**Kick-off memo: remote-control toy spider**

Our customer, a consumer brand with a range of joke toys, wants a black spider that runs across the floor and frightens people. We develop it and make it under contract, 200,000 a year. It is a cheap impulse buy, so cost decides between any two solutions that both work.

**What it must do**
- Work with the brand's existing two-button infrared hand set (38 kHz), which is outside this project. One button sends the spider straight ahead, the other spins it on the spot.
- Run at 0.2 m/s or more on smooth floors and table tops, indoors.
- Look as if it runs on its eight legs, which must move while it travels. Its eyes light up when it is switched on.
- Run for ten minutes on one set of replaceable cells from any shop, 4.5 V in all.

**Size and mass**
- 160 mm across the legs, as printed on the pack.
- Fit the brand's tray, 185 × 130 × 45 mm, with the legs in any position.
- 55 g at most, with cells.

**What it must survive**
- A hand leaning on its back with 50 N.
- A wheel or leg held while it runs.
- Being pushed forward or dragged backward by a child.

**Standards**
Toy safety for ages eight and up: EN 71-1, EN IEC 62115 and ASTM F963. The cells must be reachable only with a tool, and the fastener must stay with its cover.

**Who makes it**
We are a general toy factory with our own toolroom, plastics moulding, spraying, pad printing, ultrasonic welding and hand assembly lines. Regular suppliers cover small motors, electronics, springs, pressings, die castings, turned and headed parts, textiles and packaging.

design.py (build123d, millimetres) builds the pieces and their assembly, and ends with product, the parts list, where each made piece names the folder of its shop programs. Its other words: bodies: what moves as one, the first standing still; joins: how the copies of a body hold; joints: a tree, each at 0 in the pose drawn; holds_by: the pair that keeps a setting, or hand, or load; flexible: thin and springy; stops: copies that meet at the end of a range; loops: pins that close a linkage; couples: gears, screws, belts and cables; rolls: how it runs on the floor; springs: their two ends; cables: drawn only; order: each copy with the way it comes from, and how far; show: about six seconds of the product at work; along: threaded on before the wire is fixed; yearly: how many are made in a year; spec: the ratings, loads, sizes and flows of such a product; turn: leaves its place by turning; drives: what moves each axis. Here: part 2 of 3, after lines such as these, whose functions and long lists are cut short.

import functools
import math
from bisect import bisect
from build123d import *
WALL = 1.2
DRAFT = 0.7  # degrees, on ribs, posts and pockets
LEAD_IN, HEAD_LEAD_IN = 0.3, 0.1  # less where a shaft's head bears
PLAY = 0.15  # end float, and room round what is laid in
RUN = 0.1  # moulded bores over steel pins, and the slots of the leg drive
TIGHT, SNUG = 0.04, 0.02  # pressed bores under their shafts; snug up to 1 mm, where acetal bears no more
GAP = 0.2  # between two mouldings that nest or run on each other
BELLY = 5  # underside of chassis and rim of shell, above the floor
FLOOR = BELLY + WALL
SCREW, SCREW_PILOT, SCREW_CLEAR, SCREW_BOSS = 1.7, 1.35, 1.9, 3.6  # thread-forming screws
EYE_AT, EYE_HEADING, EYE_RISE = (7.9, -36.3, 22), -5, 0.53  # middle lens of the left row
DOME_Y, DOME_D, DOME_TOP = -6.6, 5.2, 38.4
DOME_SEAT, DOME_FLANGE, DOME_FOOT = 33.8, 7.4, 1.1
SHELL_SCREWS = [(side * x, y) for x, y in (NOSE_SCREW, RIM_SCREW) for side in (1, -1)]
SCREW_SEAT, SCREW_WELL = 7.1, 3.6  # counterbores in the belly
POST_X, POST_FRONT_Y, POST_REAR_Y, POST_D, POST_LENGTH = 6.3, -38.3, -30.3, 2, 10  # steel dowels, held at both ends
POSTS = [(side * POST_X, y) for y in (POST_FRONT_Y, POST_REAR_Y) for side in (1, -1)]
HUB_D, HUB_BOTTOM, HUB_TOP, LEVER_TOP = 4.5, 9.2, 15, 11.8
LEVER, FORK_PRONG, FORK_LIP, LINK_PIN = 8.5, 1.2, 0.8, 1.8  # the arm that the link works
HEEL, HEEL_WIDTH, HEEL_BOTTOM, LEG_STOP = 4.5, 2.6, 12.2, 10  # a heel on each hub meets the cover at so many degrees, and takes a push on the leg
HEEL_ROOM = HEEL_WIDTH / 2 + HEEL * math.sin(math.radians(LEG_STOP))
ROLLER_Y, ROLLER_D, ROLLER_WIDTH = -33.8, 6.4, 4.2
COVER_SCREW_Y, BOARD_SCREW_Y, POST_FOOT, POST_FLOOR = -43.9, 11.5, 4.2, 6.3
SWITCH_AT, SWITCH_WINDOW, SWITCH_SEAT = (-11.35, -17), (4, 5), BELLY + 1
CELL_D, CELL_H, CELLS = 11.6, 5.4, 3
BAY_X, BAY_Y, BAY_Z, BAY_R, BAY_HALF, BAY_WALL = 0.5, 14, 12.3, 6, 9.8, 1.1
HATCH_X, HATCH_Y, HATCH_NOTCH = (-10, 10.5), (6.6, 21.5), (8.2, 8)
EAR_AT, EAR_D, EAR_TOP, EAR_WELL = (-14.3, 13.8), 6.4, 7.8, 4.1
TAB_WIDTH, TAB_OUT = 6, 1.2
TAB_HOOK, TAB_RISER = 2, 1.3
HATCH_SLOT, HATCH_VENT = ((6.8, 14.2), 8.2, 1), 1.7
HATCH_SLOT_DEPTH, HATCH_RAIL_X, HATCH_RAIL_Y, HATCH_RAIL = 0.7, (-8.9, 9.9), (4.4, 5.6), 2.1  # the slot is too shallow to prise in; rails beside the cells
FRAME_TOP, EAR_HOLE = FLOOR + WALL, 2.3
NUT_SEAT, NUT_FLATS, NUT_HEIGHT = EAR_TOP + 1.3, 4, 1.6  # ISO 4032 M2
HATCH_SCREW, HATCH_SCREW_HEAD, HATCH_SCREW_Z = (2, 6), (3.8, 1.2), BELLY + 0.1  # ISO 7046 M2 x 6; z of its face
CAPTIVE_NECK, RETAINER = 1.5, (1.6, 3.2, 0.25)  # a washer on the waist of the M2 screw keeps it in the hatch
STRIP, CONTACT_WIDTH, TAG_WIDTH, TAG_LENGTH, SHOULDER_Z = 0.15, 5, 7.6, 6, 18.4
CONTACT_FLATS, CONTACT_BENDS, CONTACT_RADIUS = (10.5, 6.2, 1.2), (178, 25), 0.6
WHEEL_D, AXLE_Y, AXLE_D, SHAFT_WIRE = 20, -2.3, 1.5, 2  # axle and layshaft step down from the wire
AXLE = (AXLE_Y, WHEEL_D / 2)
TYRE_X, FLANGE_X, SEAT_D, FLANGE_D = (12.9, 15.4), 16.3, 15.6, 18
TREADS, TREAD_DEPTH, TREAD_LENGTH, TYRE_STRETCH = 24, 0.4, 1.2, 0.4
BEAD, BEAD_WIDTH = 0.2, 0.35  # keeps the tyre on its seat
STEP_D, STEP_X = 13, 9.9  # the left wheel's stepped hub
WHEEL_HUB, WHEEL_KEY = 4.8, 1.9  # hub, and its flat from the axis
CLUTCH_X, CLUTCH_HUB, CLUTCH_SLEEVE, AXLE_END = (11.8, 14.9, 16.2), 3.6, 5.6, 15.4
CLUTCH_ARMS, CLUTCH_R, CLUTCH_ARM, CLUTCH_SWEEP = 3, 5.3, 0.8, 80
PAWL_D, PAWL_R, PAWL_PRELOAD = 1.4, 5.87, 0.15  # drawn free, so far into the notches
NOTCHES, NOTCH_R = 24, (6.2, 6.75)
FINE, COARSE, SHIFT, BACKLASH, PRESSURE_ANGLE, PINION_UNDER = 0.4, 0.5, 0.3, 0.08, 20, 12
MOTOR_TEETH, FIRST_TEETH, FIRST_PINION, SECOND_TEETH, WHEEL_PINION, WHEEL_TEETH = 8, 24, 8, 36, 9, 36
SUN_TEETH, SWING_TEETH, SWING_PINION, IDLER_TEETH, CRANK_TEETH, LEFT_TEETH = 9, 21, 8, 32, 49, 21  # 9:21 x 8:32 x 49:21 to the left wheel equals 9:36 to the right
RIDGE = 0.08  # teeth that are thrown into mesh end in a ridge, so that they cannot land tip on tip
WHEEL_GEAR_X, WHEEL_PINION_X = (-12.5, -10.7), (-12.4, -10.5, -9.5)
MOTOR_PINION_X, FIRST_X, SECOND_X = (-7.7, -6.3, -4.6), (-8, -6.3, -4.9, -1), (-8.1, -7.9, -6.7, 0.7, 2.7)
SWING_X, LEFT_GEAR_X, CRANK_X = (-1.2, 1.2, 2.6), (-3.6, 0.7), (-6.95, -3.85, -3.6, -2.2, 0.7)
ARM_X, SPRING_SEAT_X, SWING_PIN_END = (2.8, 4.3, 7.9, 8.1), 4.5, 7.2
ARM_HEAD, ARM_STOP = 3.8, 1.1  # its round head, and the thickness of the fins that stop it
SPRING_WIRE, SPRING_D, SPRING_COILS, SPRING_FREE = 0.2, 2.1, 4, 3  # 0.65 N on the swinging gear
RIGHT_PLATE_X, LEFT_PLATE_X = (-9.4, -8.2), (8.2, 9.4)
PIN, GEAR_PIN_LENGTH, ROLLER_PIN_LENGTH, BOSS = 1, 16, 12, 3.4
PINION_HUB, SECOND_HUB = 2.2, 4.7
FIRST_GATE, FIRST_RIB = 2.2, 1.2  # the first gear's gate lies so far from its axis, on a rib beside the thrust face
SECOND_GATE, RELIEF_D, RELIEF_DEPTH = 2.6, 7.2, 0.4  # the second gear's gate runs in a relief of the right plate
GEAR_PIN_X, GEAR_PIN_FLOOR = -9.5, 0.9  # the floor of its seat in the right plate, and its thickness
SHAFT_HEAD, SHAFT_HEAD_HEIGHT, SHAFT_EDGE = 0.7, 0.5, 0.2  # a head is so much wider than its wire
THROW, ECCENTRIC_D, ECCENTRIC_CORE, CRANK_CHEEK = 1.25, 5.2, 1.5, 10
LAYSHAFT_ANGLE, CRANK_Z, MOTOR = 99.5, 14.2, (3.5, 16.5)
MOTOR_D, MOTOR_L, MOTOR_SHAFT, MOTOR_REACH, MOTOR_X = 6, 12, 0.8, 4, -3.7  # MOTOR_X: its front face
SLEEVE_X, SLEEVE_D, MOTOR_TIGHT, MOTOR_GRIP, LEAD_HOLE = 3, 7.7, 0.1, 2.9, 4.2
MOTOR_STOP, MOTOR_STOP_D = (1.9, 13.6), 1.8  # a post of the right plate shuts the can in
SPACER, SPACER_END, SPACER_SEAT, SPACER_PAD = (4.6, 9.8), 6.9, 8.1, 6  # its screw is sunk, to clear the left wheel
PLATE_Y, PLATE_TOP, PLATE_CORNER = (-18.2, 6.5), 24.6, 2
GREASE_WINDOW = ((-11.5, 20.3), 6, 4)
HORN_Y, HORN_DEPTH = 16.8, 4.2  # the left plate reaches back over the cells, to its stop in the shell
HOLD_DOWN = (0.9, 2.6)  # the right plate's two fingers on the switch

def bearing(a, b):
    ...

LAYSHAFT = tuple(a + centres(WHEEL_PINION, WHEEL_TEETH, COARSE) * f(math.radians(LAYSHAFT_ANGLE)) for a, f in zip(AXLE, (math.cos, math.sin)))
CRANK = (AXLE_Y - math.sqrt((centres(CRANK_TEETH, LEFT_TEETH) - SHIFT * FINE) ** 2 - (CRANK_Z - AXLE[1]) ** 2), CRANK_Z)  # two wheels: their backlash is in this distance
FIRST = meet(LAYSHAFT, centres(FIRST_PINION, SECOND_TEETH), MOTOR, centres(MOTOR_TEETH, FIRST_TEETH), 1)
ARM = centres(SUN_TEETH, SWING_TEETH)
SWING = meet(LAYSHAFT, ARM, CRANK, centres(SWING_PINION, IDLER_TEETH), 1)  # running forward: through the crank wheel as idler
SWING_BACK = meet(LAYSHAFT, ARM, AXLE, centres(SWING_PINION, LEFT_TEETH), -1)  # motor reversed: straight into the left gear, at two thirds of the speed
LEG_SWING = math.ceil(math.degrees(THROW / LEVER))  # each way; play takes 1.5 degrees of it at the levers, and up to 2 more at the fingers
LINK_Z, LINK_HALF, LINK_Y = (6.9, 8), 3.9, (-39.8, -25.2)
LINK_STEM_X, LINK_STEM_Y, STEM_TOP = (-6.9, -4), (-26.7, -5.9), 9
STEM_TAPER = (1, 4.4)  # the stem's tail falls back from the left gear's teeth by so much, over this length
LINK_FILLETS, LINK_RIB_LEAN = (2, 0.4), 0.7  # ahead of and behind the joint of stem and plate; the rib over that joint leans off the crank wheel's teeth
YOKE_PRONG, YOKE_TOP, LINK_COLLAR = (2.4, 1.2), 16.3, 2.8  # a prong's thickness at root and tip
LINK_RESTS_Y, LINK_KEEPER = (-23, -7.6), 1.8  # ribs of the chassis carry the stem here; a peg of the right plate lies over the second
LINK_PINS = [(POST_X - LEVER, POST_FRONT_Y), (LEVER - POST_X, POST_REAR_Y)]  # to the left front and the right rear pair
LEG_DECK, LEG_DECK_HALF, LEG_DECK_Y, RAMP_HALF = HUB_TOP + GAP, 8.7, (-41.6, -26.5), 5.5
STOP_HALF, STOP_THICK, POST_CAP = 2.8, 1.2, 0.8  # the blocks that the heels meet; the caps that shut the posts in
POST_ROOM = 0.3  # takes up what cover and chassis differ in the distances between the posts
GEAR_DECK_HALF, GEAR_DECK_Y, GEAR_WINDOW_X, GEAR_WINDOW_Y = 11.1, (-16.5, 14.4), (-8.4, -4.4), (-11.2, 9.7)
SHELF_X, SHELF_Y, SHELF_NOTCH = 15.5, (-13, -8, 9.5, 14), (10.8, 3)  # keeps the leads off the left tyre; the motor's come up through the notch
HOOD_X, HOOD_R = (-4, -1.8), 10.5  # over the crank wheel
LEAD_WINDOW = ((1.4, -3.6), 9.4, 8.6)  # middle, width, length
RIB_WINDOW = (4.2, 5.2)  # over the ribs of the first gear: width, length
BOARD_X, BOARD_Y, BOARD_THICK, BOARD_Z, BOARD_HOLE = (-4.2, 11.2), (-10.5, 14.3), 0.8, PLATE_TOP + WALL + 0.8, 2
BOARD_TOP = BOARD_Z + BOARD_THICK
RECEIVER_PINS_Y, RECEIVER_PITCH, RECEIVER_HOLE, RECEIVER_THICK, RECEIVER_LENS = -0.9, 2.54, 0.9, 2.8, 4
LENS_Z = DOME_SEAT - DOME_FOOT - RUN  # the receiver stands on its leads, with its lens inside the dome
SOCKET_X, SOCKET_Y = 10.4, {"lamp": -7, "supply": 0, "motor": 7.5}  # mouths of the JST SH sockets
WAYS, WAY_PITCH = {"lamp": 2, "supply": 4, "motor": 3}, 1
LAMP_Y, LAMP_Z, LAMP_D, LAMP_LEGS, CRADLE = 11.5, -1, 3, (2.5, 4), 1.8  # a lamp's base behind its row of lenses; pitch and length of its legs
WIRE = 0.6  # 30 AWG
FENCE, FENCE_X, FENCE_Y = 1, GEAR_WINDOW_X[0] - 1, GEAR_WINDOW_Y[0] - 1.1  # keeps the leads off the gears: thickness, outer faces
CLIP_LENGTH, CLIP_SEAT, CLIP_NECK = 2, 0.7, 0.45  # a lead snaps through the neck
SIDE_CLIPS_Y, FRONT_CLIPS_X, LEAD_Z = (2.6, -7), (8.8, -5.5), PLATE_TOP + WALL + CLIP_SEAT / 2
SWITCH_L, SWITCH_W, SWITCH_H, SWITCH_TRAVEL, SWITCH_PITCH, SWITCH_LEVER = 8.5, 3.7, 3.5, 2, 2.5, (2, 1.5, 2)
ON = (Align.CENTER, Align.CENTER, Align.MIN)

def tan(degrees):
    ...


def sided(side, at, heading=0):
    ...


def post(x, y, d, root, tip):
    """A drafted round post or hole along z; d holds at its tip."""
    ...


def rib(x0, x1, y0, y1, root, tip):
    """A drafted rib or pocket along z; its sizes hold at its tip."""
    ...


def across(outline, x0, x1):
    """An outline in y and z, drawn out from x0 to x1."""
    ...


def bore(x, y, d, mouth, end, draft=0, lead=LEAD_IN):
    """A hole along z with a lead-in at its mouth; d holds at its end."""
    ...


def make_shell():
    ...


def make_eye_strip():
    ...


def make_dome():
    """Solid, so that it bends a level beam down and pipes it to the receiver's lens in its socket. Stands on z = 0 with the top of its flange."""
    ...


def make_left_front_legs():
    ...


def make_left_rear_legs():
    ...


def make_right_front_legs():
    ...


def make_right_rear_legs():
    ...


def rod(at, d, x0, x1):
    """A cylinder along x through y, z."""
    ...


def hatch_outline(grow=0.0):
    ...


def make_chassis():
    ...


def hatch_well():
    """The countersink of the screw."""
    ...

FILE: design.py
def make_hatch():
    (slot_x, slot_y), slot_length, slot_width = HATCH_SLOT
    with BuildPart() as hatch:
        with BuildSketch(Plane.XY.offset(BELLY)):
            add(hatch_outline())
            with Locations((HATCH_X[1], BAY_Y)):
                Rectangle(2 * TAB_OUT, TAB_WIDTH)
        extrude(amount=WALL)
        x, top = HATCH_X[1] + TAB_OUT, FLOOR + GAP + WALL
        with BuildSketch(Plane.XZ.offset(-BAY_Y)):  # the tab hooks over the floor
            Polygon((x - TAB_RISER, FLOOR), (x, FLOOR), (x, FLOOR + GAP), (x + TAB_HOOK, FLOOR + GAP), (x + TAB_HOOK, top - LEAD_IN), (x + TAB_HOOK - LEAD_IN, top),
                    (x - TAB_RISER + 0.8, top), (x - TAB_RISER, top - 0.8), align=None)
        extrude(amount=TAB_WIDTH / 2, both=True)
        add(post(*EAR_AT, EAR_D - 0.2, FLOOR, EAR_TOP))
        add([rib(*HATCH_RAIL_X, *(BAY_Y + side * y for y in HATCH_RAIL_Y), FLOOR, FLOOR + HATCH_RAIL) for side in (1, -1)])
        add(rib(slot_x - 2, HATCH_RAIL_X[1], BAY_Y - HATCH_RAIL_Y[0], BAY_Y + HATCH_RAIL_Y[0], FLOOR, FLOOR + GAP))  # backs the slot
        add(hatch_well(), mode=Mode.SUBTRACT)
        with Locations((slot_x, slot_y, BELLY)):
            Box(slot_width, slot_length, HATCH_SLOT_DEPTH, align=ON, mode=Mode.SUBTRACT)
        with BuildSketch(Plane.XY.offset(BELLY)):
            with Locations((0, BAY_Y)):
                Circle(HATCH_VENT / 2)
            with Locations(EAR_AT):
                Circle(EAR_HOLE / 2)
        extrude(amount=EAR_TOP - BELLY, mode=Mode.SUBTRACT)
    return hatch.part


def make_contact():
    """A hairpin spring, drawn as the cells press it. Its back lies on z = 0, and its wide tag points to -y from the shoulders at y = 0."""
    back, *leaf = CONTACT_FLATS
    with BuildPart() as contact:
        with BuildSketch(Plane.YZ):
            with BuildLine():
                way = Line((0, STRIP / 2), (back, STRIP / 2))
                for turn, length in zip(CONTACT_BENDS, leaf):
                    way = JernArc(way @ 1, way % 1, CONTACT_RADIUS + STRIP / 2, turn)
                    way = PolarLine(way @ 1, length, direction=way % 1)
            trace(line_width=STRIP)
        extrude(amount=CONTACT_WIDTH / 2, both=True)
        Box(TAG_WIDTH, TAG_LENGTH, STRIP, align=(Align.CENTER, Align.MAX, Align.MIN))
    return contact.part


# ---------------------------------------------------------------- gears: each lies along its own z, which is x in the toy
def teeth(count, module=FINE, ridge=0.0):
    """Involute teeth, the first on +x."""
    pinion = count < PINION_UNDER
    shift, pitch, angle = SHIFT if pinion else -SHIFT, module * count / 2, math.radians(PRESSURE_ANGLE)
    base, root, tip = pitch * math.cos(angle), pitch + module * (shift - 1.25), pitch + module * (shift + (0.85 if pinion or ridge else 1))
    half = (module * (math.pi / 2 + 2 * shift * math.tan(angle)) - (BACKLASH if pinion else 0)) / (2 * pitch) + math.tan(angle) - angle
    start = max(base, root)

    def flank(k, side, r):
        roll = math.acos(min(base / r, 1))
        turn = 2 * math.pi * k / count + side * (half - math.tan(roll) + roll)
        return r * math.cos(turn), r * math.sin(turn)

    edges = []
    for k in range(count):
        for side in (-1, 1):
            edges.append(Edge.make_three_point_arc(*(flank(k, side, r) for r in (start, (start + tip) / 2, tip))))
            if start > root:
                edges.append(Edge.make_line(flank(k, side, root), flank(k, side, start)))
        crest = [flank(k, -1, tip), *([flank(k, 0, tip + ridge)] if ridge else []), flank(k, 1, tip)]
        edges += [*(Edge.make_line(a, b) for a, b in zip(crest, crest[1:])), Edge.make_line(flank(k, 1, root), flank(k + 1, -1, root))]
    return Face(Wire(edges))


def toothed(count, z0, z1, module=FINE, ridge=0.0):
    return Solid.extrude(Pos(0, 0, z0) * teeth(count, module, ridge), (0, 0, z1 - z0))


def motor_pinion_bore():
    return bore(0, 0, MOTOR_SHAFT - SNUG, MOTOR_PINION_X[2], MOTOR_PINION_X[0])


def make_motor_pinion():
    """Pressed on with a flat ram, until its hub is flush with the end of the shaft."""
    with BuildPart() as pinion:
        add(toothed(MOTOR_TEETH, *MOTOR_PINION_X[1:]))
        add(post(0, 0, PINION_HUB, MOTOR_PINION_X[1], MOTOR_PINION_X[0]))
        add(motor_pinion_bore(), mode=Mode.SUBTRACT)
    return pinion.part


def make_first_gear():
    with BuildPart() as gear:
        add(toothed(FIRST_PINION, *FIRST_X[:2]))
        add(toothed(FIRST_TEETH, *FIRST_X[1:3]))
        add(post(0, 0, BOSS - 0.6, *FIRST_X[2:]))
        with BuildSketch(Plane.XY.offset(FIRST_X[3])):  # a rib on each side keeps it in balance
            SlotCenterToCenter(2 * FIRST_GATE, FIRST_RIB)
        extrude(amount=FIRST_X[2] - FIRST_X[3], taper=-DRAFT)
        add(bore(0, 0, PIN + RUN, FIRST_X[0], FIRST_X[3]), mode=Mode.SUBTRACT)
    return gear.part


def make_second_gear():
    """Pressed home on the layshaft's step. Its pinion is the sun of the swinging gear."""
    pad, back, face, hub, end = SECOND_X
    with BuildPart() as gear:
        add([toothed(SECOND_TEETH, back, face), toothed(SUN_TEETH, hub, end)])
        add([post(0, 0, BOSS, back, pad), post(0, 0, SECOND_HUB, face, hub)])
        add(bore(0, 0, AXLE_D - TIGHT, pad, end), mode=Mode.SUBTRACT)
    return gear.part


def make_swing_gear():
    with BuildPart() as gear:
        add(toothed(SWING_PINION, *SWING_X[:2], ridge=RIDGE))
        add(toothed(SWING_TEETH, *SWING_X[1:]))
        add(bore(0, 0, PIN + RUN, SWING_X[2], SWING_X[0]), mode=Mode.SUBTRACT)
    return gear.part


def make_wheel_pinion():
    with BuildPart() as pinion:
        add(toothed(WHEEL_PINION, *WHEEL_PINION_X[:2], COARSE))
        add(post(0, 0, BOSS, *WHEEL_PINION_X[1:]))
        add(bore(0, 0, SHAFT_WIRE - TIGHT, WHEEL_PINION_X[0], WHEEL_PINION_X[2], lead=HEAD_LEAD_IN), mode=Mode.SUBTRACT)
    return pinion.part


def keyed(d, flat):
    with BuildSketch() as section:
        Circle(d / 2)
        with Locations((flat, 0)):
            Rectangle(d, d, align=(Align.MIN, Align.CENTER), mode=Mode.SUBTRACT)
    return section.sketch


def make_wheel_gear():
    """Keyed to the right wheel; its hub fills the room up to the gearbox, so that it cannot work off."""
    end = RIGHT_PLATE_X[0] - RUN
    with BuildPart() as gear:
        add(toothed(WHEEL_TEETH, *WHEEL_GEAR_X, COARSE))
        add(post(0, 0, WHEEL_HUB + 1.8, WHEEL_GEAR_X[1], end))
        with BuildSketch(Plane.XY.offset(WHEEL_GEAR_X[0])):
            add(keyed(WHEEL_HUB - TIGHT, WHEEL_KEY - TIGHT / 2))
        extrude(amount=end - WHEEL_GEAR_X[0], mode=Mode.SUBTRACT)
        with BuildSketch(Plane.XY.offset(WHEEL_GEAR_X[1])):  # thin web
            Circle(SEAT_D / 2 - 1.1)
            Circle(WHEEL_HUB / 2 + 1.2, mode=Mode.SUBTRACT)
        extrude(amount=-0.7, mode=Mode.SUBTRACT)
    return gear.part


def make_left_gear():
    """Pressed home on the axle's step."""
    with BuildPart() as gear:
        add(toothed(LEFT_TEETH, *LEFT_GEAR_X, ridge=RIDGE))
        add(bore(0, 0, AXLE_D - TIGHT, *LEFT_GEAR_X), mode=Mode.SUBTRACT)
    return gear.part


def make_crank_wheel():
    """The reversing idler: the swinging gear drives its small ring, and its large ring the left gear. Its eccentric works the legs; the cheek keeps the yoke off the teeth."""
    end, cheek, back, middle, face = CRANK_X
    with BuildPart() as wheel:
        add([toothed(CRANK_TEETH, back, middle), toothed(IDLER_TEETH, middle, face, ridge=RIDGE)])
        add(post(0, 0, CRANK_CHEEK, back, cheek))
        with Locations((THROW, 0, end)):
            Cylinder(ECCENTRIC_D / 2, cheek - end, align=ON)
        chamfer(wheel.edges().group_by(Axis.Z)[0], 0.2)
        with BuildSketch(Plane.XY.offset(face)):  # thin web
            Circle(FINE * IDLER_TEETH / 2 - 1.7)
            Circle(BOSS / 2 - 0.2, mode=Mode.SUBTRACT)
        extrude(amount=cheek + WALL - face, taper=DRAFT, mode=Mode.SUBTRACT)
        add([post(THROW + ECCENTRIC_D / 6, 0, ECCENTRIC_CORE, end, cheek), bore(0, 0, PIN + RUN, end, face)], mode=Mode.SUBTRACT)
    return wheel.part


def arm_pockets():
    """The cup of the spring, and the blind seat that the pin is pressed home in."""
    return [post(ARM, 0, SPRING_D + GAP, ARM_X[0], SPRING_SEAT_X), bore(ARM, 0, PIN - SNUG, SPRING_SEAT_X, SWING_PIN_END)]


def make_swing_arm():
    """Rides on the layshaft. The drag of its sprung gear throws it over when the motor reverses; the teeth then pull its head to a stop."""
    face, web, head, back = ARM_X
    with BuildPart() as arm:
        with BuildSketch(Plane.XY.offset(face)):
            with Locations((ARM / 2, 0)):
                SlotCenterToCenter(ARM, BOSS - 0.8)
        extrude(amount=web - face)
        add([post(0, 0, BOSS, face, back), post(ARM, 0, ARM_HEAD, face, head)])
        add([bore(0, 0, AXLE_D + RUN, face, back), *arm_pockets()], mode=Mode.SUBTRACT)
    return arm.part


def make_drag_spring():
    """Its drag turns the arm with ten times the moment of the arm's weight."""
    with BuildPart() as spring:
        with BuildSketch():
            Circle(SPRING_D / 2)
            Circle(SPRING_D / 2 - SPRING_WIRE, mode=Mode.SUBTRACT)
        extrude(amount=SPRING_SEAT_X - SWING_X[2])
    return spring.part


def headed_shaft(d, head, end, step=None):
    """From step onward it is drawn down to AXLE_D; the cone there is the seat of a gear's chamfer."""
    r, rim, tip = d / 2, (d + SHAFT_HEAD) / 2, d / 2 if step is None else AXLE_D / 2
    cone = [] if step is None else [(r, step), (tip, step + r - tip)]
    with BuildPart() as shaft:
        with BuildSketch(Plane.XZ):
            Polygon((0, head - SHAFT_HEAD_HEIGHT), (rim, head - SHAFT_HEAD_HEIGHT), (rim, head), (r, head), *cone, (tip, end), (0, end), align=None)
        revolve(axis=Axis.Z)
        chamfer(shaft.edges().group_by(Axis.Z)[-1], SHAFT_EDGE)
        fillet(shaft.edges().group_by(Axis.Z)[0], SHAFT_EDGE)
    return shaft.part


def make_layshaft():
    return headed_shaft(SHAFT_WIRE, WHEEL_PINION_X[0], LEFT_PLATE_X[1] + 0.2, SECOND_X[0])


def make_axle():
    return headed_shaft(SHAFT_WIRE, -FLANGE_X - RUN, AXLE_END, LEFT_GEAR_X[0])


def make_swing_pin():
    """Its head keeps the swinging gear."""
    return headed_shaft(PIN, SWING_X[0], SWING_PIN_END)


# ---------------------------------------------------------------- wheels
def tyre_seat(side):
    """From the flange inward, over the bead."""
    r, (edge, flange) = SEAT_D / 2, TYRE_X
    return [(r, side * flange), (r, side * edge), (r + BEAD, side * (edge - BEAD_WIDTH / 2)), (r, side * (edge - BEAD_WIDTH))]


def make_right_wheel():
    """Turns freely on the axle and carries the white gear."""
    out, seat, inner = -FLANGE_X, -TYRE_X[1], BEAD_WIDTH - TYRE_X[0]
    with BuildPart() as wheel:
        with BuildSketch(Plane.XZ):
            Polygon((0, out), (FLANGE_D / 2, out), (FLANGE_D / 2, seat), *tyre_seat(-1), (SEAT_D / 2 - 1.1, inner),
                    (SEAT_D / 2 - 1.2, out + 1.1), (WHEEL_HUB / 2 + 0.6, out + 1.1), (WHEEL_HUB / 2 + 0.5, WHEEL_GEAR_X[0]), (0, WHEEL_GEAR_X[0]), align=None)  # hollow
        revolve(axis=Axis.Z)
        fillet(wheel.edges().group_by(Axis.Z)[0], 0.6)
        with BuildSketch(Plane.XY.offset(WHEEL_GEAR_X[0])):
            add(keyed(WHEEL_HUB, WHEEL_KEY))
        extrude(amount=RIGHT_PLATE_X[0] - RUN - WHEEL_GEAR_X[0])
        chamfer(wheel.edges().group_by(Axis.Z)[-1], 0.2)
        add(bore(0, 0, SHAFT_WIRE + RUN, out, RIGHT_PLATE_X[0], lead=HEAD_LEAD_IN), mode=Mode.SUBTRACT)
    return wheel.part


def left_wheel_hollow():
    """Cored from outside: the ring of notches for the clutch, and the sleeve that runs on its hub"""
    sleeve, web, end = CLUTCH_SLEEVE / 2, TYRE_X[0] + 0.7, CLUTCH_X[1] - PLAY
    with BuildPart() as hollow:
        with BuildSketch(Plane.XY.offset(web)):
            Polygon(*[Vector(NOTCH_R[1 - k % 2], 0).rotate(Axis.Z, 180 * k / NOTCHES) for k in range(2 * NOTCHES)], align=None)
        extrude(amount=FLANGE_X - web)
        add(post(0, 0, STEP_D - 2.4, web, STEP_X + 1.1))
        add(post(0, 0, 2 * sleeve, STEP_X, end), mode=Mode.SUBTRACT)
        add(bore(0, 0, CLUTCH_HUB + RUN, end, CLUTCH_X[0] - PLAY))
    return hollow.part


def make_left_wheel():
    """Runs on the axle and on the hub of the clutch, which drives it and keeps it on."""
    inner, nose = TYRE_X[0] - BEAD_WIDTH, LEFT_PLATE_X[1] + PLAY
    with BuildPart() as wheel:
        with BuildSketch(Plane.XZ):
            Polygon((0, FLANGE_X), (0, nose), (BOSS / 2, nose), (BOSS / 2 + 0.1, STEP_X), (STEP_D / 2 - 0.4, STEP_X), (STEP_D / 2 - 0.1, STEP_X + LEAD_IN), (STEP_D / 2, inner),
                    *tyre_seat(1)[::-1], (FLANGE_D / 2, TYRE_X[1]), (FLANGE_D / 2, FLANGE_X), align=None)
        revolve(axis=Axis.Z)
        add(left_wheel_hollow(), mode=Mode.SUBTRACT)
        add(bore(0, 0, AXLE_D + RUN, nose, FLANGE_X), mode=Mode.SUBTRACT)
    return wheel.part


def make_clutch():
    """Pressed home on the end of the axle. Its arms trail; they slip at about 8 N mm, five times the grip of a tyre under the toy's weight."""
    nose, inner, face = CLUTCH_X
    pawl, spoke = PAWL_R + PAWL_PRELOAD, 1.5 * CLUTCH_ARM
    with BuildSketch() as arm:
        SlotArc(Edge.make_circle(CLUTCH_R, start_angle=0, end_angle=CLUTCH_SWEEP), CLUTCH_ARM)
        with Locations(Rot(Z=CLUTCH_SWEEP)):
            Rectangle(CLUTCH_R + CLUTCH_ARM / 2, spoke, align=(Align.MIN, Align.MIN))
    with BuildPart() as clutch:
        with BuildSketch(Plane.XY.offset(inner)):
            Circle(CLUTCH_SLEEVE / 2)
            with PolarLocations(0, CLUTCH_ARMS):
                add(arm.sketch)
        extrude(amount=face - inner)
        with PolarLocations(pawl, CLUTCH_ARMS):
            with Locations((0, 0, inner)):
                Cone(PAWL_D / 2 - LEAD_IN, PAWL_D / 2, LEAD_IN, align=ON)
            with Locations((0, 0, inner + LEAD_IN)):
                Cylinder(PAWL_D / 2, face - inner - LEAD_IN, align=ON)
        with Locations((0, 0, nose)):
            Cylinder(CLUTCH_HUB / 2, inner - nose, align=ON)
        chamfer(clutch.edges().group_by(Axis.Z)[0], SHAFT_EDGE)
        add(bore(0, 0, AXLE_D - TIGHT, nose, AXLE_END), mode=Mode.SUBTRACT)
    return clutch.part


def make_tyre():
    half = (TYRE_X[1] - TYRE_X[0]) / 2
    with BuildPart() as tyre:
        Cylinder(WHEEL_D / 2, 2 * half)
        fillet(tyre.edges().filter_by(GeomType.CIRCLE), 0.7)
        Cylinder((SEAT_D - TYRE_STRETCH) / 2, 2 * half, mode=Mode.SUBTRACT)
        for side in (1, -1):  # tread notches, staggered on the two shoulders
            with BuildSketch(Plane.XY.offset(side * 0.25)):
                with PolarLocations(WHEEL_D / 2, TREADS, start_angle=side * 90 / TREADS):
                    Rectangle(2 * TREAD_DEPTH, TREAD_LENGTH)
            extrude(amount=side * half, mode=Mode.SUBTRACT)
    return tyre.part


def make_roller_pin():
    return make_pin(AXLE_D, ROLLER_PIN_LENGTH)


def make_roller():
    with BuildPart() as roller:
        Cylinder(ROLLER_D / 2, ROLLER_WIDTH)
        fillet(roller.edges().filter_by(GeomType.CIRCLE), 1.3)
        add(bore(0, 0, AXLE_D + PLAY, -ROLLER_WIDTH / 2, ROLLER_WIDTH / 2), mode=Mode.SUBTRACT)
    return roller.part


# ---------------------------------------------------------------- gearbox, link and cover
def plate_outline():
    (front, rear), step = PLATE_Y, HATCH_Y[0] - GAP - BAY_WALL - PLAY
    with BuildSketch() as outline:
        Polygon((front, FLOOR), (step, FLOOR), (step, FRAME_TOP + 0.2), (rear, FRAME_TOP + 0.2), (rear, PLATE_TOP), (front + PLATE_CORNER, PLATE_TOP), (front, PLATE_TOP - PLATE_CORNER), align=None)
        with Locations(GREASE_WINDOW[0]):
            RectangleRounded(*GREASE_WINDOW[1:], 1, mode=Mode.SUBTRACT)
    return outline.sketch

def spacer_core():
    return post(*SPACER, 1.5, RIGHT_PLATE_X[0], SPACER_END - 6 - WALL)


def make_right_plate():
    """The two gear pins, pressed home in both plates, and one screwed spacer hold the gearbox together."""
    out, inner = RIGHT_PLATE_X
    front, base, (thick, high) = SWITCH_AT[1] - SWITCH_L / 2, SWITCH_SEAT + SWITCH_H + GAP, HOLD_DOWN
    with BuildPart() as plate:
        with BuildSketch(Plane.XY.offset(out)):
            add(plate_outline())
            Polygon((front - 0.1, base - 0.1), (PLATE_Y[0], base - 1), (PLATE_Y[0], base + high + 2), (front - 0.1, base + high + 0.1), align=None)
        extrude(amount=inner - out)
        with BuildSketch(Plane.XY.offset(inner)):  # the relief runs out at the top edge, and leaves a thrust face
            with Locations((LAYSHAFT[0], LAYSHAFT[1] + RELIEF_D / 2)):
                SlotCenterToCenter(RELIEF_D, RELIEF_D, rotation=90)
            with Locations(LAYSHAFT):
                Circle(BOSS / 2, mode=Mode.SUBTRACT)
        extrude(amount=-RELIEF_DEPTH, mode=Mode.SUBTRACT)
        add([post(*SPACER, SCREW_BOSS - 0.2, inner, SPACER_END), post(*MOTOR_STOP, MOTOR_STOP_D, inner, MOTOR_X - GAP)])
        add([post(*CRANK, BOSS - 0.6, inner, CRANK_X[0] - PLAY), post(*AXLE, BOSS + 0.5, inner, LEFT_GEAR_X[0] - PLAY)])
        add(post(LINK_RESTS_Y[1], STEM_TOP + PLAY + LINK_KEEPER / 2, LINK_KEEPER, inner, LINK_STEM_X[1] - GAP))
        add([rib(y, y + thick, base, base + high, out, SWITCH_AT[0] - 0.8) for y in (front, front + SWITCH_L - thick)])
        add([bore(*SPACER, SCREW_PILOT, SPACER_END, SPACER_END - 6), spacer_core()], mode=Mode.SUBTRACT)
        add([bore(*at, SHAFT_WIRE + RUN, out, 0) for at in (AXLE, LAYSHAFT)], mode=Mode.SUBTRACT)
        add([post(*at, PIN + 0.9, out, GEAR_PIN_X - GEAR_PIN_FLOOR) for at in (CRANK, FIRST)])
        add([bore(*CRANK, PIN - SNUG, CRANK_X[0] - PLAY, GEAR_PIN_X), bore(*FIRST, PIN - SNUG, inner, GEAR_PIN_X)], mode=Mode.SUBTRACT)
    return plate.part


def motor_seat():
    """Drafted at its mouth, so that the grip on the can rises toward the floor."""
    back = MOTOR_X + MOTOR_L
    with BuildPart() as seat:
        add(bore(*MOTOR, MOTOR_D - MOTOR_TIGHT, SLEEVE_X, back - MOTOR_GRIP, DRAFT))
        with Locations((*MOTOR, back - MOTOR_GRIP)):
            Cylinder((MOTOR_D - MOTOR_TIGHT) / 2, MOTOR_GRIP, align=ON)
    return seat.part


def screw_recess():
    with BuildPart() as recess:
        with BuildSketch(Plane.XY.offset(SPACER_SEAT)):
            SlotCenterPoint((SPACER[0] + 1, SPACER[1]), SPACER, SCREW_WELL)
        extrude(amount=LEFT_PLATE_X[1] - SPACER_SEAT)
    return recess.part


def make_left_plate():
    inner, out = LEFT_PLATE_X
    pin_ends, floor = ((CRANK, CRANK_X[4] + PLAY), (FIRST, FIRST_X[3] + PLAY)), GEAR_PIN_X + GEAR_PIN_LENGTH
    with BuildPart() as plate:
        with BuildSketch(Plane.XY.offset(inner)):
            add(plate_outline())
            with Locations(MOTOR):
                Circle(SLEEVE_D / 2 + 0.1)
            Polygon((PLATE_Y[1], PLATE_TOP - HORN_DEPTH), (HORN_Y, PLATE_TOP - HORN_DEPTH / 2), (HORN_Y, PLATE_TOP), (PLATE_Y[1], PLATE_TOP), align=None)
        extrude(amount=out - inner)
        with BuildSketch(Plane.XY.offset(inner)):
            with Locations(SPACER):
                Circle(SPACER_PAD / 2)
            add(plate_outline(), mode=Mode.INTERSECT)
        extrude(amount=SPACER_END - inner)
        add([post(*MOTOR, SLEEVE_D, inner, SLEEVE_X), post(*AXLE, BOSS, inner, ARM_X[0]), *(post(*at, BOSS - 0.6, inner, end) for at, end in pin_ends)])
        for at, gear in ((CRANK, SWING), (AXLE, SWING_BACK)):  # a fin on each line of centres stops the arm's head, and so sets the depth of that mesh
            with Locations(Location((*at, 0), bearing(at, gear))):
                add(rib(0, math.dist(at, gear) - ARM_HEAD / 2 - (ARM_X[2] - ARM_X[0]) * tan(DRAFT), -ARM_STOP / 2, ARM_STOP / 2, inner, ARM_X[0]))
        add([motor_seat(), post(*MOTOR, LEAD_HOLE, out, inner), screw_recess()], mode=Mode.SUBTRACT)
        add([bore(*AXLE, AXLE_D + RUN, ARM_X[0], out), bore(*LAYSHAFT, AXLE_D + RUN, inner, out)], mode=Mode.SUBTRACT)
        add([bore(*at, PIN - SNUG, end, floor) for at, end in pin_ends], mode=Mode.SUBTRACT)
        with Locations((*SPACER, SPACER_SEAT)):
            Hole(SCREW_CLEAR / 2, SPACER_SEAT - SPACER_END)
    return plate.part


def make_link():
    """Its yoke straddles the eccentric; its two pins rock the legs. A rib and two fillets carry the motor's force from stem to plate when a leg is held."""
    slot, (x0, x1), (root, tip) = (ECCENTRIC_D + RUN) / 2, LINK_STEM_X, YOKE_PRONG
    draft = (YOKE_TOP - STEM_TOP) / 2 * tan(DRAFT)
    with BuildPart() as link:
        with BuildSketch(Plane.XY.offset(LINK_Z[0])) as plate:
            with Locations((0, sum(LINK_Y) / 2)):
                RectangleRounded(2 * LINK_HALF, LINK_Y[1] - LINK_Y[0], 1)
            with Locations((x0 + 1, LINK_STEM_Y[0])):
                Rectangle(-x0 - 1, LINK_Y[1] - LINK_STEM_Y[0], align=(Align.MIN, Align.MIN))
            fillet(plate.vertices().sort_by_distance((-LINK_HALF, LINK_STEM_Y[0]))[0], LINK_FILLETS[0])
        extrude(amount=LINK_Z[1] - LINK_Z[0])
        with BuildSketch(Plane.XY.offset(STEM_TOP)):
            (front, end), (back, long) = LINK_STEM_Y, STEM_TAPER
            Polygon((x0, front), (x1, front), (x1, end - long), (x1 - back, end), (x0, end), align=None)
        extrude(amount=LINK_Z[0] - STEM_TOP, taper=-DRAFT)
        rear, top = LINK_Y[1], LINK_Z[1]
        add(across([(front, top), (rear, top), (rear - LINK_RIB_LEAN, STEM_TOP), (front + 0.1, STEM_TOP)], x0 + 1, LINK_HALF - 1))
        fillet([e for e in link.edges() if abs(e.center().X - x1) < 0.1 and abs(e.center().Y - rear) < LINK_RIB_LEAN and e.center().Z < STEM_TOP - 0.1], LINK_FILLETS[1])
        for side in (1, -1):
            for z, lean, thick in ((STEM_TOP, -draft, root), (YOKE_TOP, draft, tip)):
                with BuildSketch(Plane.XY.offset(z)):
                    with Locations(((x0 + x1) / 2, CRANK[0] + side * (slot + lean + thick / 2))):
                        Rectangle(x1 - x0 - 2 * (draft + lean), thick)
            loft()
        for x, y in LINK_PINS:
            add(post(x, y, LINK_COLLAR, LINK_Z[1], HUB_BOTTOM - GAP))
            with Locations((x, y, LINK_Z[1])):
                Cylinder(LINK_PIN / 2, LEVER_TOP - LINK_Z[1], align=ON)
        chamfer([e for e in link.edges() if abs(e.center().Z - LEVER_TOP) < 0.01 or abs(e.center().Z - YOKE_TOP) < 0.01], LEAD_IN)
    return link.part


def cover_underside():
    return [(COVER_SCREW_Y - 5, LEG_DECK), (LEG_DECK_Y[1], LEG_DECK), (GEAR_DECK_Y[0], PLATE_TOP), (GEAR_DECK_Y[1] + 5, PLATE_TOP)]


def cover_hood(grow=0.0):
    """The room over the crank wheel, down to the ramp."""
    return rod(CRANK, 2 * (HOOD_R + grow), -RAMP_HALF, RAMP_HALF) & rib(HOOD_X[0] - grow, HOOD_X[1] + grow, -30, CRANK[0], LEG_DECK, BOARD_Z)


def post_holes():
    """The left front post locates the cover, and the right rear one squares it, in a slot that points at the first. The other two have room."""
    first, *free, last = POSTS
    close = POST_D + RUN / 2
    with BuildPart() as slot:
        with BuildSketch(Plane.XY.offset(LEG_DECK)):
            SlotCenterToCenter(POST_ROOM, close + 2 * LEAD_IN)
        extrude(amount=LEAD_IN, taper=45)
        with BuildSketch(Plane.XY.offset(LEG_DECK)):
            SlotCenterToCenter(POST_ROOM, close)
        extrude(amount=WALL)
    return [bore(*first, close, LEG_DECK, LEG_DECK + WALL), Location((*last, 0), bearing(last, first)) * slot.part,
            *(bore(*at, POST_D + POST_ROOM, LEG_DECK, LEG_DECK + WALL) for at in free)]


def stop_core():
    """Hollows the middle stop block."""
    return rib(WALL - STOP_HALF, STOP_HALF - WALL, POST_FRONT_Y + HEEL_ROOM + WALL, POST_REAR_Y - HEEL_ROOM - WALL, LEG_DECK + WALL, HEEL_BOTTOM + WALL)


def clip_places():
    """On the deck, at the fence's outer face, with x pointing away from it."""
    return [*(Location((FENCE_X, y, PLATE_TOP + WALL), 180) for y in SIDE_CLIPS_Y), *(Location((x, FENCE_Y, PLATE_TOP + WALL), -90) for x in FRONT_CLIPS_X)]


def clip_cores():
    """The seats of the leads, cored through the deck from below."""
    return [place * Pos(0, -CLIP_LENGTH / 2, -WALL) * Solid.make_box(CLIP_SEAT, CLIP_LENGTH, WALL + CLIP_SEAT) for place in clip_places()]


def lamp_place(side):
    """Its lens points forward along the row of eyes, and its legs lie one over the other."""
    return sided(side, EYE_AT, EYE_HEADING) * Location((0, LAMP_Y, LAMP_Z), (90, 0, 90))


def make_cover():
    """Holds the tops of the legs' posts, stops the legs, holds gearbox and contacts down, and carries board and lamps."""
    under, deck, high = cover_underside(), PLATE_TOP + WALL, BOARD_TOP - PLATE_TOP - WALL
    over, front, rear = [(y - 0.48, z + WALL) for y, z in under], POST_FRONT_Y - HEEL_ROOM, POST_REAR_Y + HEEL_ROOM
    with BuildPart() as clip:
        with BuildSketch(Plane.XZ):
            Polygon((CLIP_SEAT, 0), (CLIP_SEAT + FENCE, 0), (CLIP_SEAT + FENCE, high), (CLIP_SEAT + 0.1, high), (CLIP_NECK, CLIP_SEAT + 0.3), (CLIP_NECK, CLIP_SEAT), (CLIP_SEAT, CLIP_SEAT), align=None)
        extrude(amount=CLIP_LENGTH / 2, both=True)
    with BuildPart() as fittings:  # hood, and the cradles of two 3 mm lamps
        add(cover_hood(WALL - PLAY))
        for side in (1, -1):
            with Locations(sided(side, EYE_AT, EYE_HEADING)):
                add(rib(-LAMP_D / 2 - 1, LAMP_D / 2 + 1, LAMP_Y - 1.1 - CRADLE, LAMP_Y - 1.1, LEG_DECK - EYE_AT[2], LAMP_Z))
            with Locations(lamp_place(side)):
                Cylinder(LAMP_D / 2 + 0.03, 10, mode=Mode.SUBTRACT)
        add(across([*under, (under[-1][0], 0), (under[0][0], 0)], -15, 15), mode=Mode.SUBTRACT)
    with BuildPart() as cover:
        with BuildSketch(Plane.XY.offset(LEG_DECK)):
            waist = [(LEG_DECK_HALF - 2, LEG_DECK_Y[0]), (LEG_DECK_HALF, LEG_DECK_Y[0] + 2), (LEG_DECK_HALF, LEG_DECK_Y[1] + 0.3), (RAMP_HALF, LEG_DECK_Y[1] + 1.5), (RAMP_HALF, GEAR_DECK_Y[0] - 2)]
            shelf = [(SHELF_X - 2.5, SHELF_Y[0]), (SHELF_X, SHELF_Y[1]), (SHELF_X, SHELF_Y[2]), (GEAR_DECK_HALF, SHELF_Y[3])]
            Polygon(*waist, *shelf, (GEAR_DECK_HALF, GEAR_DECK_Y[1]), (-GEAR_DECK_HALF, GEAR_DECK_Y[1]), (-GEAR_DECK_HALF, SHELF_Y[0]), *[(-x, y) for x, y in waist[::-1]], align=None)
            with Locations((0, COVER_SCREW_Y + 2)):
                SlotCenterToCenter(4, 4.6, rotation=90)
        extrude(amount=deck - LEG_DECK)
        add(across(under + over[::-1], -20, 20), mode=Mode.INTERSECT)
        add([fittings.part, *(post(*at, POST_D + POST_ROOM + 2 * POST_CAP, LEG_DECK + WALL, LEG_DECK + WALL + POST_CAP) for at in POSTS)])
        for y0, y1 in ((front - STOP_THICK, front), (POST_FRONT_Y + HEEL_ROOM, POST_REAR_Y - HEEL_ROOM), (rear, rear + STOP_THICK)):
            with Locations((0, (y0 + y1) / 2, HEEL_BOTTOM + RUN)):
                Box(2 * STOP_HALF, y1 - y0, LEG_DECK - HEEL_BOTTOM - RUN, align=ON)
        add(post(0, BOARD_SCREW_Y, SCREW_BOSS + 0.6, deck, BOARD_Z))
        add([rib(-3, 9.5, y - 0.6, y + 0.6, deck, BOARD_Z) for y in (BOARD_Y[0] + 0.4, SOCKET_Y["motor"] - 2)])  # seats of the board
        with BuildSketch(Plane.XY.offset(deck)):  # the fence; its front squares the board
            Polygon((FENCE_X, FENCE_Y), (BOARD_X[1] - 1, FENCE_Y), (BOARD_X[1] - 1, BOARD_Y[0] - PLAY), (FENCE_X + FENCE, BOARD_Y[0] - PLAY), (FENCE_X + FENCE, SIDE_CLIPS_Y[0] + 2), (FENCE_X, SIDE_CLIPS_Y[0] + 2), align=None)
        extrude(amount=high)
        with Locations(*clip_places()):
            add(clip.part)
        add([cover_hood(), stop_core(), *clip_cores(), *post_holes()], mode=Mode.SUBTRACT)
        with BuildSketch(Plane.XY.offset(LEG_DECK)):
            with Locations((0, COVER_SCREW_Y), (0, BOARD_SCREW_Y)):
                Circle(SCREW_CLEAR / 2)
            with Locations((GEAR_WINDOW_X[0], GEAR_WINDOW_Y[0])):
                Rectangle(GEAR_WINDOW_X[1] - GEAR_WINDOW_X[0], GEAR_WINDOW_Y[1] - GEAR_WINDOW_Y[0], align=(Align.MIN, Align.MIN))
            with Locations((FIRST_X[2], FIRST[0])):
                Rectangle(*RIB_WINDOW, align=(Align.MIN, Align.CENTER))
            with Locations(LEAD_WINDOW[0]):  # under the receiver's leads
                RectangleRounded(*LEAD_WINDOW[1:], 1)
            with Locations((SHELF_NOTCH[0], SOCKET_Y["motor"])):
                SlotOverall(2 * (SHELF_X - SHELF_NOTCH[0]), SHELF_NOTCH[1], align=(Align.MIN, Align.CENTER))
        extrude(amount=BOARD_TOP - LEG_DECK, mode=Mode.SUBTRACT)
    return cover.part


def make_board():
    with BuildPart() as board:
        with BuildSketch():
            with Locations((sum(BOARD_X) / 2, sum(BOARD_Y) / 2)):
                RectangleRounded(BOARD_X[1] - BOARD_X[0], BOARD_Y[1] - BOARD_Y[0], 1)
            with Locations((0, BOARD_SCREW_Y)):
                Circle(BOARD_HOLE / 2, mode=Mode.SUBTRACT)
            with Locations((0, RECEIVER_PINS_Y)):
                with GridLocations(RECEIVER_PITCH, 0, 3, 1):
                    Circle(RECEIVER_HOLE / 2, mode=Mode.SUBTRACT)
        extrude(amount=BOARD_THICK)
    return board.part


# ---------------------------------------------------------------- bought parts
def pan_screw(d, length, head, height, point):
    with BuildPart() as screw:
        Cylinder(head / 2, height, align=ON)
        fillet(screw.edges().group_by(Axis.Z)[-1], height / 2)
        with Locations((0, 0, height)):
            for turn in (0, 90):
                Box(0.55 * head, 0.13 * head, height, rotation=(0, 0, turn), mode=Mode.SUBTRACT)
        with Locations((0, 0, point - length)):
            Cylinder(d / 2, length - point, align=ON)
        with Locations((0, 0, -length)):
            Cone(max(d / 2 - point, 0.15), d / 2, point, align=ON)
    return screw.part


def make_tapping_screw(length):
    return pan_screw(SCREW, length, 3.2, 1.4, 1.36)


def make_hatch_screw():
    """Its face is on z = 0."""
    (d, length), (head, height), thread = HATCH_SCREW, HATCH_SCREW_HEAD, HATCH_SCREW_Z - NUT_SEAT
    with BuildPart() as screw:
        with BuildSketch(Plane.XZ):
            Polygon((0, 0), (0, -length), (d / 2 - 0.2, -length), (d / 2, 0.2 - length), (d / 2, thread), (CAPTIVE_NECK / 2, thread), (CAPTIVE_NECK / 2, -height), (d / 2, -height),
                    (head / 2, (head - d) / 2 - height), (head / 2, 0), align=None)
        revolve(axis=Axis.Z)
        for turn in (0, 90):
            Box(0.55 * head, 0.13 * head, height, rotation=(0, 0, turn), mode=Mode.SUBTRACT)
    return screw.part


def make_retainer():
    hole, outside, thick = RETAINER
    with BuildPart() as washer:
        with BuildSketch():
            Circle(outside / 2)
            Circle(hole / 2, mode=Mode.SUBTRACT)
        extrude(amount=thick)
    return washer.part


def make_nut():
    with BuildPart() as nut:
        with BuildSketch():
            RegularPolygon(NUT_FLATS / 2, 6, major_radius=False)
            Circle(HATCH_SCREW[0] / 2, mode=Mode.SUBTRACT)
        extrude(amount=NUT_HEIGHT)
    return nut.part


def make_pin(d, length):
    with BuildPart() as pin:
        Cylinder(d / 2, length, align=ON)
        chamfer(pin.edges().filter_by(GeomType.CIRCLE), d / 10)
    return pin.part


def make_cell():
    """The can, on z = 0, is plus. Drawn at its greatest height."""
    with BuildPart() as cell:
        Cylinder(CELL_D / 2, CELL_H - 0.4, align=ON)
        fillet(cell.edges().filter_by(GeomType.CIRCLE), 0.5)
        Cylinder(4.4, CELL_H, align=ON)
    return cell.part


def make_motor_can():
    with BuildPart() as can:
        with Locations((0, 0, -MOTOR_L)):
            Cylinder(MOTOR_D / 2, MOTOR_L, align=ON)
        fillet(can.edges().group_by(Axis.Z)[-1], 0.4)
        Cylinder(1.1, 0.5, align=ON)
        with Locations((0, 0, -MOTOR_L)):
            Cylinder(MOTOR_D / 2 - 0.5, 0.8, mode=Mode.SUBTRACT)
        with Locations((0, 0, 0.5)):
            Hole(MOTOR_SHAFT / 2 + 0.03, MOTOR_L - 1.5)
    return can.part


def make_motor_shaft():
    with BuildPart() as shaft:
        with Locations((0, 0, 3 - MOTOR_L)):
            Cylinder(MOTOR_SHAFT / 2, MOTOR_REACH + MOTOR_L - 3, align=ON)
        chamfer(shaft.edges().group_by(Axis.Z)[-1], 0.1)
    return shaft.part


def make_switch_body():
    with BuildPart() as body:
        Box(SWITCH_L - 0.4, SWITCH_W - 0.4, SWITCH_H, align=ON)
        with Locations((0, 0, 0.8)):
            Box(SWITCH_L, SWITCH_W, SWITCH_H - 0.8, align=ON)
        with Locations((0, 0, SWITCH_H)):
            Box(SWITCH_LEVER[0] + SWITCH_TRAVEL + 0.2, SWITCH_LEVER[1] + 0.2, 2, mode=Mode.SUBTRACT)
        with Locations((0, 0, 0.8 - 2)):
            with GridLocations(SWITCH_PITCH, 0, 3, 1):
                Box(0.6, 0.4, 4)
    return body.part


def make_switch_lever():
    with BuildPart() as lever:
        with Locations((-SWITCH_TRAVEL / 2, 0, SWITCH_H - 0.95)):
            Box(*SWITCH_LEVER[:2], SWITCH_LEVER[2] + 0.95, align=ON)
    return lever.part


def make_lamp():
    with BuildPart() as lamp:
        Cylinder(1.9, 1, align=ON)
        Cylinder(LAMP_D / 2, 5.16, align=ON)
        fillet(lamp.edges().group_by(Axis.Z)[-1], 1.4)
        with GridLocations(LAMP_LEGS[0], 0, 2, 1):
            Box(0.5, 0.5, LAMP_LEGS[1], align=(Align.CENTER, Align.CENTER, Align.MAX))
    return lamp.part


def make_receiver():
    """Lies on its back with the middle of its lens at the origin and its three leads bent down through the board."""
    leads, foot, middle = RECEIVER_PINS_Y - DOME_Y, BOARD_Z - 0.6 - LENS_Z, -RECEIVER_THICK / 2
    with BuildPart() as receiver:
        with Locations((0, 1, middle)):
            Box(5, 7, RECEIVER_THICK)
        Sphere(RECEIVER_LENS / 2, arc_size1=0, align=ON)
        with GridLocations(RECEIVER_PITCH, 0, 3, 1):
            with Locations((0, leads - 0.6, middle)):
                Box(0.5, 1.5, 0.3)
            with Locations((0, leads, foot)):
                Box(0.5, 0.3, middle - foot, align=ON)
    return receiver.part


def plug_nose(ways, grow):
    """The keyed nose of a JST SH plug; the socket's mouth is at x = 0."""
    with BuildPart() as nose:
        with BuildSketch(Plane.YZ):
            with Locations((0, 1.4)):
                Rectangle(ways * WAY_PITCH + 0.9 + grow, 1.7 + grow)
            with Locations((0, 1)):
                Rectangle(ways * WAY_PITCH + 1.4 + grow, 0.5 + grow)
        extrude(amount=-3)
    return nose.part


def make_socket(ways):
    with BuildPart() as socket:
        Box(4.25, ways * WAY_PITCH + 2, 2.9, align=(Align.MAX, Align.CENTER, Align.MIN))
        add(plug_nose(ways, -0.02), mode=Mode.SUBTRACT)
    return socket.part


def make_plug(ways):
    with BuildPart() as plug:
        add(plug_nose(ways, 0))
        with Locations((0, 0, 1.45)):
            Box(1.3, ways * WAY_PITCH + 2, 2.7, align=(Align.MIN, Align.CENTER, Align.CENTER))
    return plug.part


# ---------------------------------------------------------------- assembly
def on_axis(at, turn=0.0, x=0.0):
    """Lays a piece's z along x, through y, z."""
    return Plane.YZ.location * Pos(*at, x) * Rot(Z=turn)


def meshing(a, teeth_a, turn_a, b, teeth_b):
    """How the gear at b is turned to mesh with the one at a."""
    line = bearing(a, b)
    return line + 180 + teeth_a / teeth_b * (line - turn_a) + 180 / teeth_b


CRANK_TURN = 90  # eccentric at the top, legs in mid stride
LEFT_TURN = meshing(CRANK, CRANK_TEETH, CRANK_TURN, AXLE, LEFT_TEETH)
SWING_TURN = meshing(CRANK, IDLER_TEETH, CRANK_TURN, SWING, SWING_PINION)
LAYSHAFT_TURN = meshing(SWING, SWING_TEETH, SWING_TURN, LAYSHAFT, SUN_TEETH)
RIGHT_TURN = meshing(LAYSHAFT, WHEEL_PINION, LAYSHAFT_TURN, AXLE, WHEEL_TEETH)
FIRST_TURN = meshing(LAYSHAFT, SECOND_TEETH, LAYSHAFT_TURN, FIRST, FIRST_PINION)
MOTOR_TURN = meshing(FIRST, FIRST_TEETH, FIRST_TURN, MOTOR, MOTOR_TEETH)
ROLLER = (ROLLER_Y, ROLLER_D / 2)

if __name__ == "__main__":
    over = Rot(X=180)
    eye_strip, tyre, contact, cell, screw = make_eye_strip(), make_tyre(), make_contact(), make_cell(), make_tapping_screw(6)
    gear_pin, leg_pin, lamp = make_pin(PIN, GEAR_PIN_LENGTH), make_pin(POST_D, POST_LENGTH), make_lamp()
    switch = Plane((*SWITCH_AT, SWITCH_SEAT + SWITCH_H), x_dir=(0, -1, 0), z_dir=(0, 0, -1)).location
    assembly = Compound(children=[
        Pos() * make_chassis(),  # Chassis-1
        Pos() * make_shell(),  # Shell-1
        *[sided(side, EYE_AT, EYE_HEADING) * eye_strip for side in (1, -1)],  # Eye strip
        Pos(0, DOME_Y, DOME_SEAT) * make_dome(),  # Dome-1
        Pos(POST_X, POST_FRONT_Y) * make_left_front_legs(),  # Left front legs-1
        Pos(POST_X, POST_REAR_Y) * make_left_rear_legs(),  # Left rear legs-1
        Pos(-POST_X, POST_FRONT_Y) * make_right_front_legs(),  # Right front legs-1
        Pos(-POST_X, POST_REAR_Y) * make_right_rear_legs(),  # Right rear legs-1
        *[Pos(*at, POST_FLOOR) * leg_pin for at in POSTS],  # Leg pin
        Pos() * make_link(),  # Link-1
        Pos() * make_cover(),  # Cover-1
        Pos() * make_hatch(),  # Hatch-1
        on_axis(ROLLER) * make_roller(),  # Roller-1
        on_axis(ROLLER, x=-ROLLER_PIN_LENGTH / 2) * make_roller_pin(),  # Roller pin-1
        on_axis((0, 0)) * make_right_plate(),  # Right plate-1
        on_axis((0, 0)) * make_left_plate(),  # Left plate-1
        *[on_axis(at, x=GEAR_PIN_X) * gear_pin for at in (FIRST, CRANK)],  # Gear pin
        on_axis(MOTOR, x=MOTOR_X) * over * make_motor_can(),  # Motor-1
        on_axis(MOTOR, x=MOTOR_X) * over * make_motor_shaft(),  # Motor shaft-1
        on_axis(MOTOR, MOTOR_TURN) * make_motor_pinion(),  # Motor pinion-1
        on_axis(FIRST, FIRST_TURN) * make_first_gear(),  # First gear-1
        on_axis(LAYSHAFT, LAYSHAFT_TURN) * make_layshaft(),  # Layshaft-1
        on_axis(LAYSHAFT, LAYSHAFT_TURN) * make_second_gear(),  # Second gear-1
        on_axis(LAYSHAFT, LAYSHAFT_TURN) * make_wheel_pinion(),  # Wheel pinion-1
        on_axis(LAYSHAFT, bearing(LAYSHAFT, SWING)) * make_swing_arm(),  # Swing arm-1
        on_axis(SWING) * make_swing_pin(),  # Swing pin-1
        on_axis(SWING, x=SWING_X[2]) * make_drag_spring(),  # Drag spring-1
        on_axis(SWING, SWING_TURN) * make_swing_gear(),  # Swing gear-1
        on_axis(CRANK, CRANK_TURN) * make_crank_wheel(),  # Crank wheel-1
        on_axis(AXLE, LEFT_TURN) * make_axle(),  # Axle-1
        on_axis(AXLE, LEFT_TURN) * make_left_gear(),  # Left gear-1
        on_axis(AXLE, LEFT_TURN) * make_left_wheel(),  # Left wheel-1
        on_axis(AXLE, LEFT_TURN) * make_clutch(),  # Clutch-1
        on_axis(AXLE, RIGHT_TURN) * make_right_wheel(),  # Right wheel-1
        on_axis(AXLE, RIGHT_TURN) * make_wheel_gear(),  # Wheel gear-1
        *[on_axis(AXLE, x=side * sum(TYRE_X) / 2) * tyre for side in (1, -1)],  # Tyre
        on_axis(SPACER, x=SPACER_SEAT) * screw,  # Gearbox screw-1
        Pos(0, COVER_SCREW_Y, LEG_DECK + WALL) * screw,  # Cover screw-1
        Pos(0, BOARD_SCREW_Y, BOARD_TOP) * make_tapping_screw(8),  # Board screw-1
        *[Pos(x, y, SCREW_SEAT) * over * screw for x, y in SHELL_SCREWS],  # Shell screw
        Pos(*EAR_AT, HATCH_SCREW_Z) * over * make_hatch_screw(),  # Hatch screw-1
        Pos(*EAR_AT, EAR_TOP) * make_retainer(),  # Retaining washer-1
        Pos(*EAR_AT, NUT_SEAT) * make_nut(),  # Hatch nut-1
        *[Plane((BAY_X + side * BAY_HALF, BAY_Y, SHOULDER_Z), x_dir=(0, side, 0), z_dir=(-side, 0, 0)).location * contact for side in (1, -1)],  # Contact
        *[on_axis((BAY_Y, BAY_Z), x=BAY_X + (k - CELLS / 2) * CELL_H) * cell for k in range(CELLS)],  # Cell
        switch * make_switch_body(),  # Switch-1
        switch * make_switch_lever(),  # Switch lever-1
        *[lamp_place(side) * lamp for side in (1, -1)],  # Lamp
        Pos(0, 0, BOARD_Z) * make_board(),  # Board-1
        Pos(0, DOME_Y, LENS_Z) * make_receiver(),  # Receiver-1
        Pos(SOCKET_X, SOCKET_Y["lamp"], BOARD_TOP) * make_socket(WAYS["lamp"]),  # Socket-1
        Pos(SOCKET_X, SOCKET_Y["motor"], BOARD_TOP) * make_socket(WAYS["motor"]),  # Three-way socket-1
        Pos(SOCKET_X, SOCKET_Y["supply"], BOARD_TOP) * make_socket(WAYS["supply"]),  # Four-way socket-1
        Pos(SOCKET_X, SOCKET_Y["lamp"], BOARD_TOP) * make_plug(WAYS["lamp"]),  # Plug-1
        Pos(SOCKET_X, SOCKET_Y["motor"], BOARD_TOP) * make_plug(WAYS["motor"]),  # Three-way plug-1
        Pos(SOCKET_X, SOCKET_Y["supply"], BOARD_TOP) * make_plug(WAYS["supply"]),  # Four-way plug-1
    ])


# ---------------------------------------------------------------- product
LEFT, RIGHT, BACK, AHEAD, UP, DOWN = [1, 0, 0], [-1, 0, 0], [0, 1, 0], [0, -1, 0], [0, 0, 1], [0, 0, -1]
BLACK, WHITE = "#202022 plastic", "white plastic"
MOTOR_NAME = "coreless motor 6 x 12, shaft 0.8, 30 ohm winding, 4.5 V, 18000 rpm unloaded"
SWITCH_NAME = "slide switch SPDT, 8.5 x 3.7, 2 mm travel, lever 2"
PLUG_X, PLUG_Z, TAG_Z = SOCKET_X + 1.3, BOARD_TOP + 1.45, SHOULDER_Z + TAG_LENGTH - 2
SWITCH_PIN_Z = SWITCH_SEAT + SWITCH_H + 3.2
SOCKETS, PLUGS = ["Socket-1", "Three-way socket-1", "Four-way socket-1"], ["Plug-1", "Three-way plug-1", "Four-way plug-1"]  # lamps, motor, supply

def made(material, finish, *names):
    return {name: {"folder": name.lower().replace(" ", "_"), "material": material, "finish": finish} for name in names}


def bought(name, material, finish, grams):
    return {"bought": name, "material": material, "finish": finish, "grams": grams}


def copies(name, count):
    return [f"{name}-{k + 1}" for k in range(count)]


def spindle(name, at, x=0.0, on="frame", **more):
    return {"name": name, "type": "hinge", "on": on, "moves": name, "at": [x, *at], "axis": LEFT, **more}


def pivot(name, x, y):
    return {"name": name, "type": "hinge", "on": "frame", "moves": name, "at": [x, y, (HUB_BOTTOM + HUB_TOP) / 2], "axis": UP, "range": [-LEG_SWING, LEG_SWING]}


def in_fork(forked, pinned, x, y, along):
    return {"between": [forked, pinned], "type": "slot", "at": [x, y, (HUB_BOTTOM + LEVER_TOP) / 2], "axis": UP, "along": along}


def geared(follows, teeth_follows, drive, teeth_drive, between):
    return {"follows": follows, "drive": drive, "ratio": -teeth_drive / teeth_follows, "between": between}


def put(what, way, travel):
    return {"put": [what] if isinstance(what, str) else what, "from": way, "travel": travel}


def group(name, first, *steps):
    return {"group": name, "steps": [{"put": [first]}, *steps]}


def lead(colour, *points):
    return {"d": WIRE, "finish": f"{colour} plastic", "through": [["frame", list(at), way] for at, way in points]}


def from_plug(socket, end):
    return (PLUG_X, SOCKET_Y[socket] + end * (WAYS[socket] - 1) * WAY_PITCH / 2, PLUG_Z), LEFT


def lamp_leg(side, pole, back):
    """A point on a lamp's upper leg (pole 1, the anode) or its lower one."""
    return tuple((lamp_place(side) * Pos(pole * LAMP_LEGS[0] / 2, 0, -back)).position)


product = {
    "name": "Infrared remote-control toy spider, 16 cm",
    "yearly": 200000,
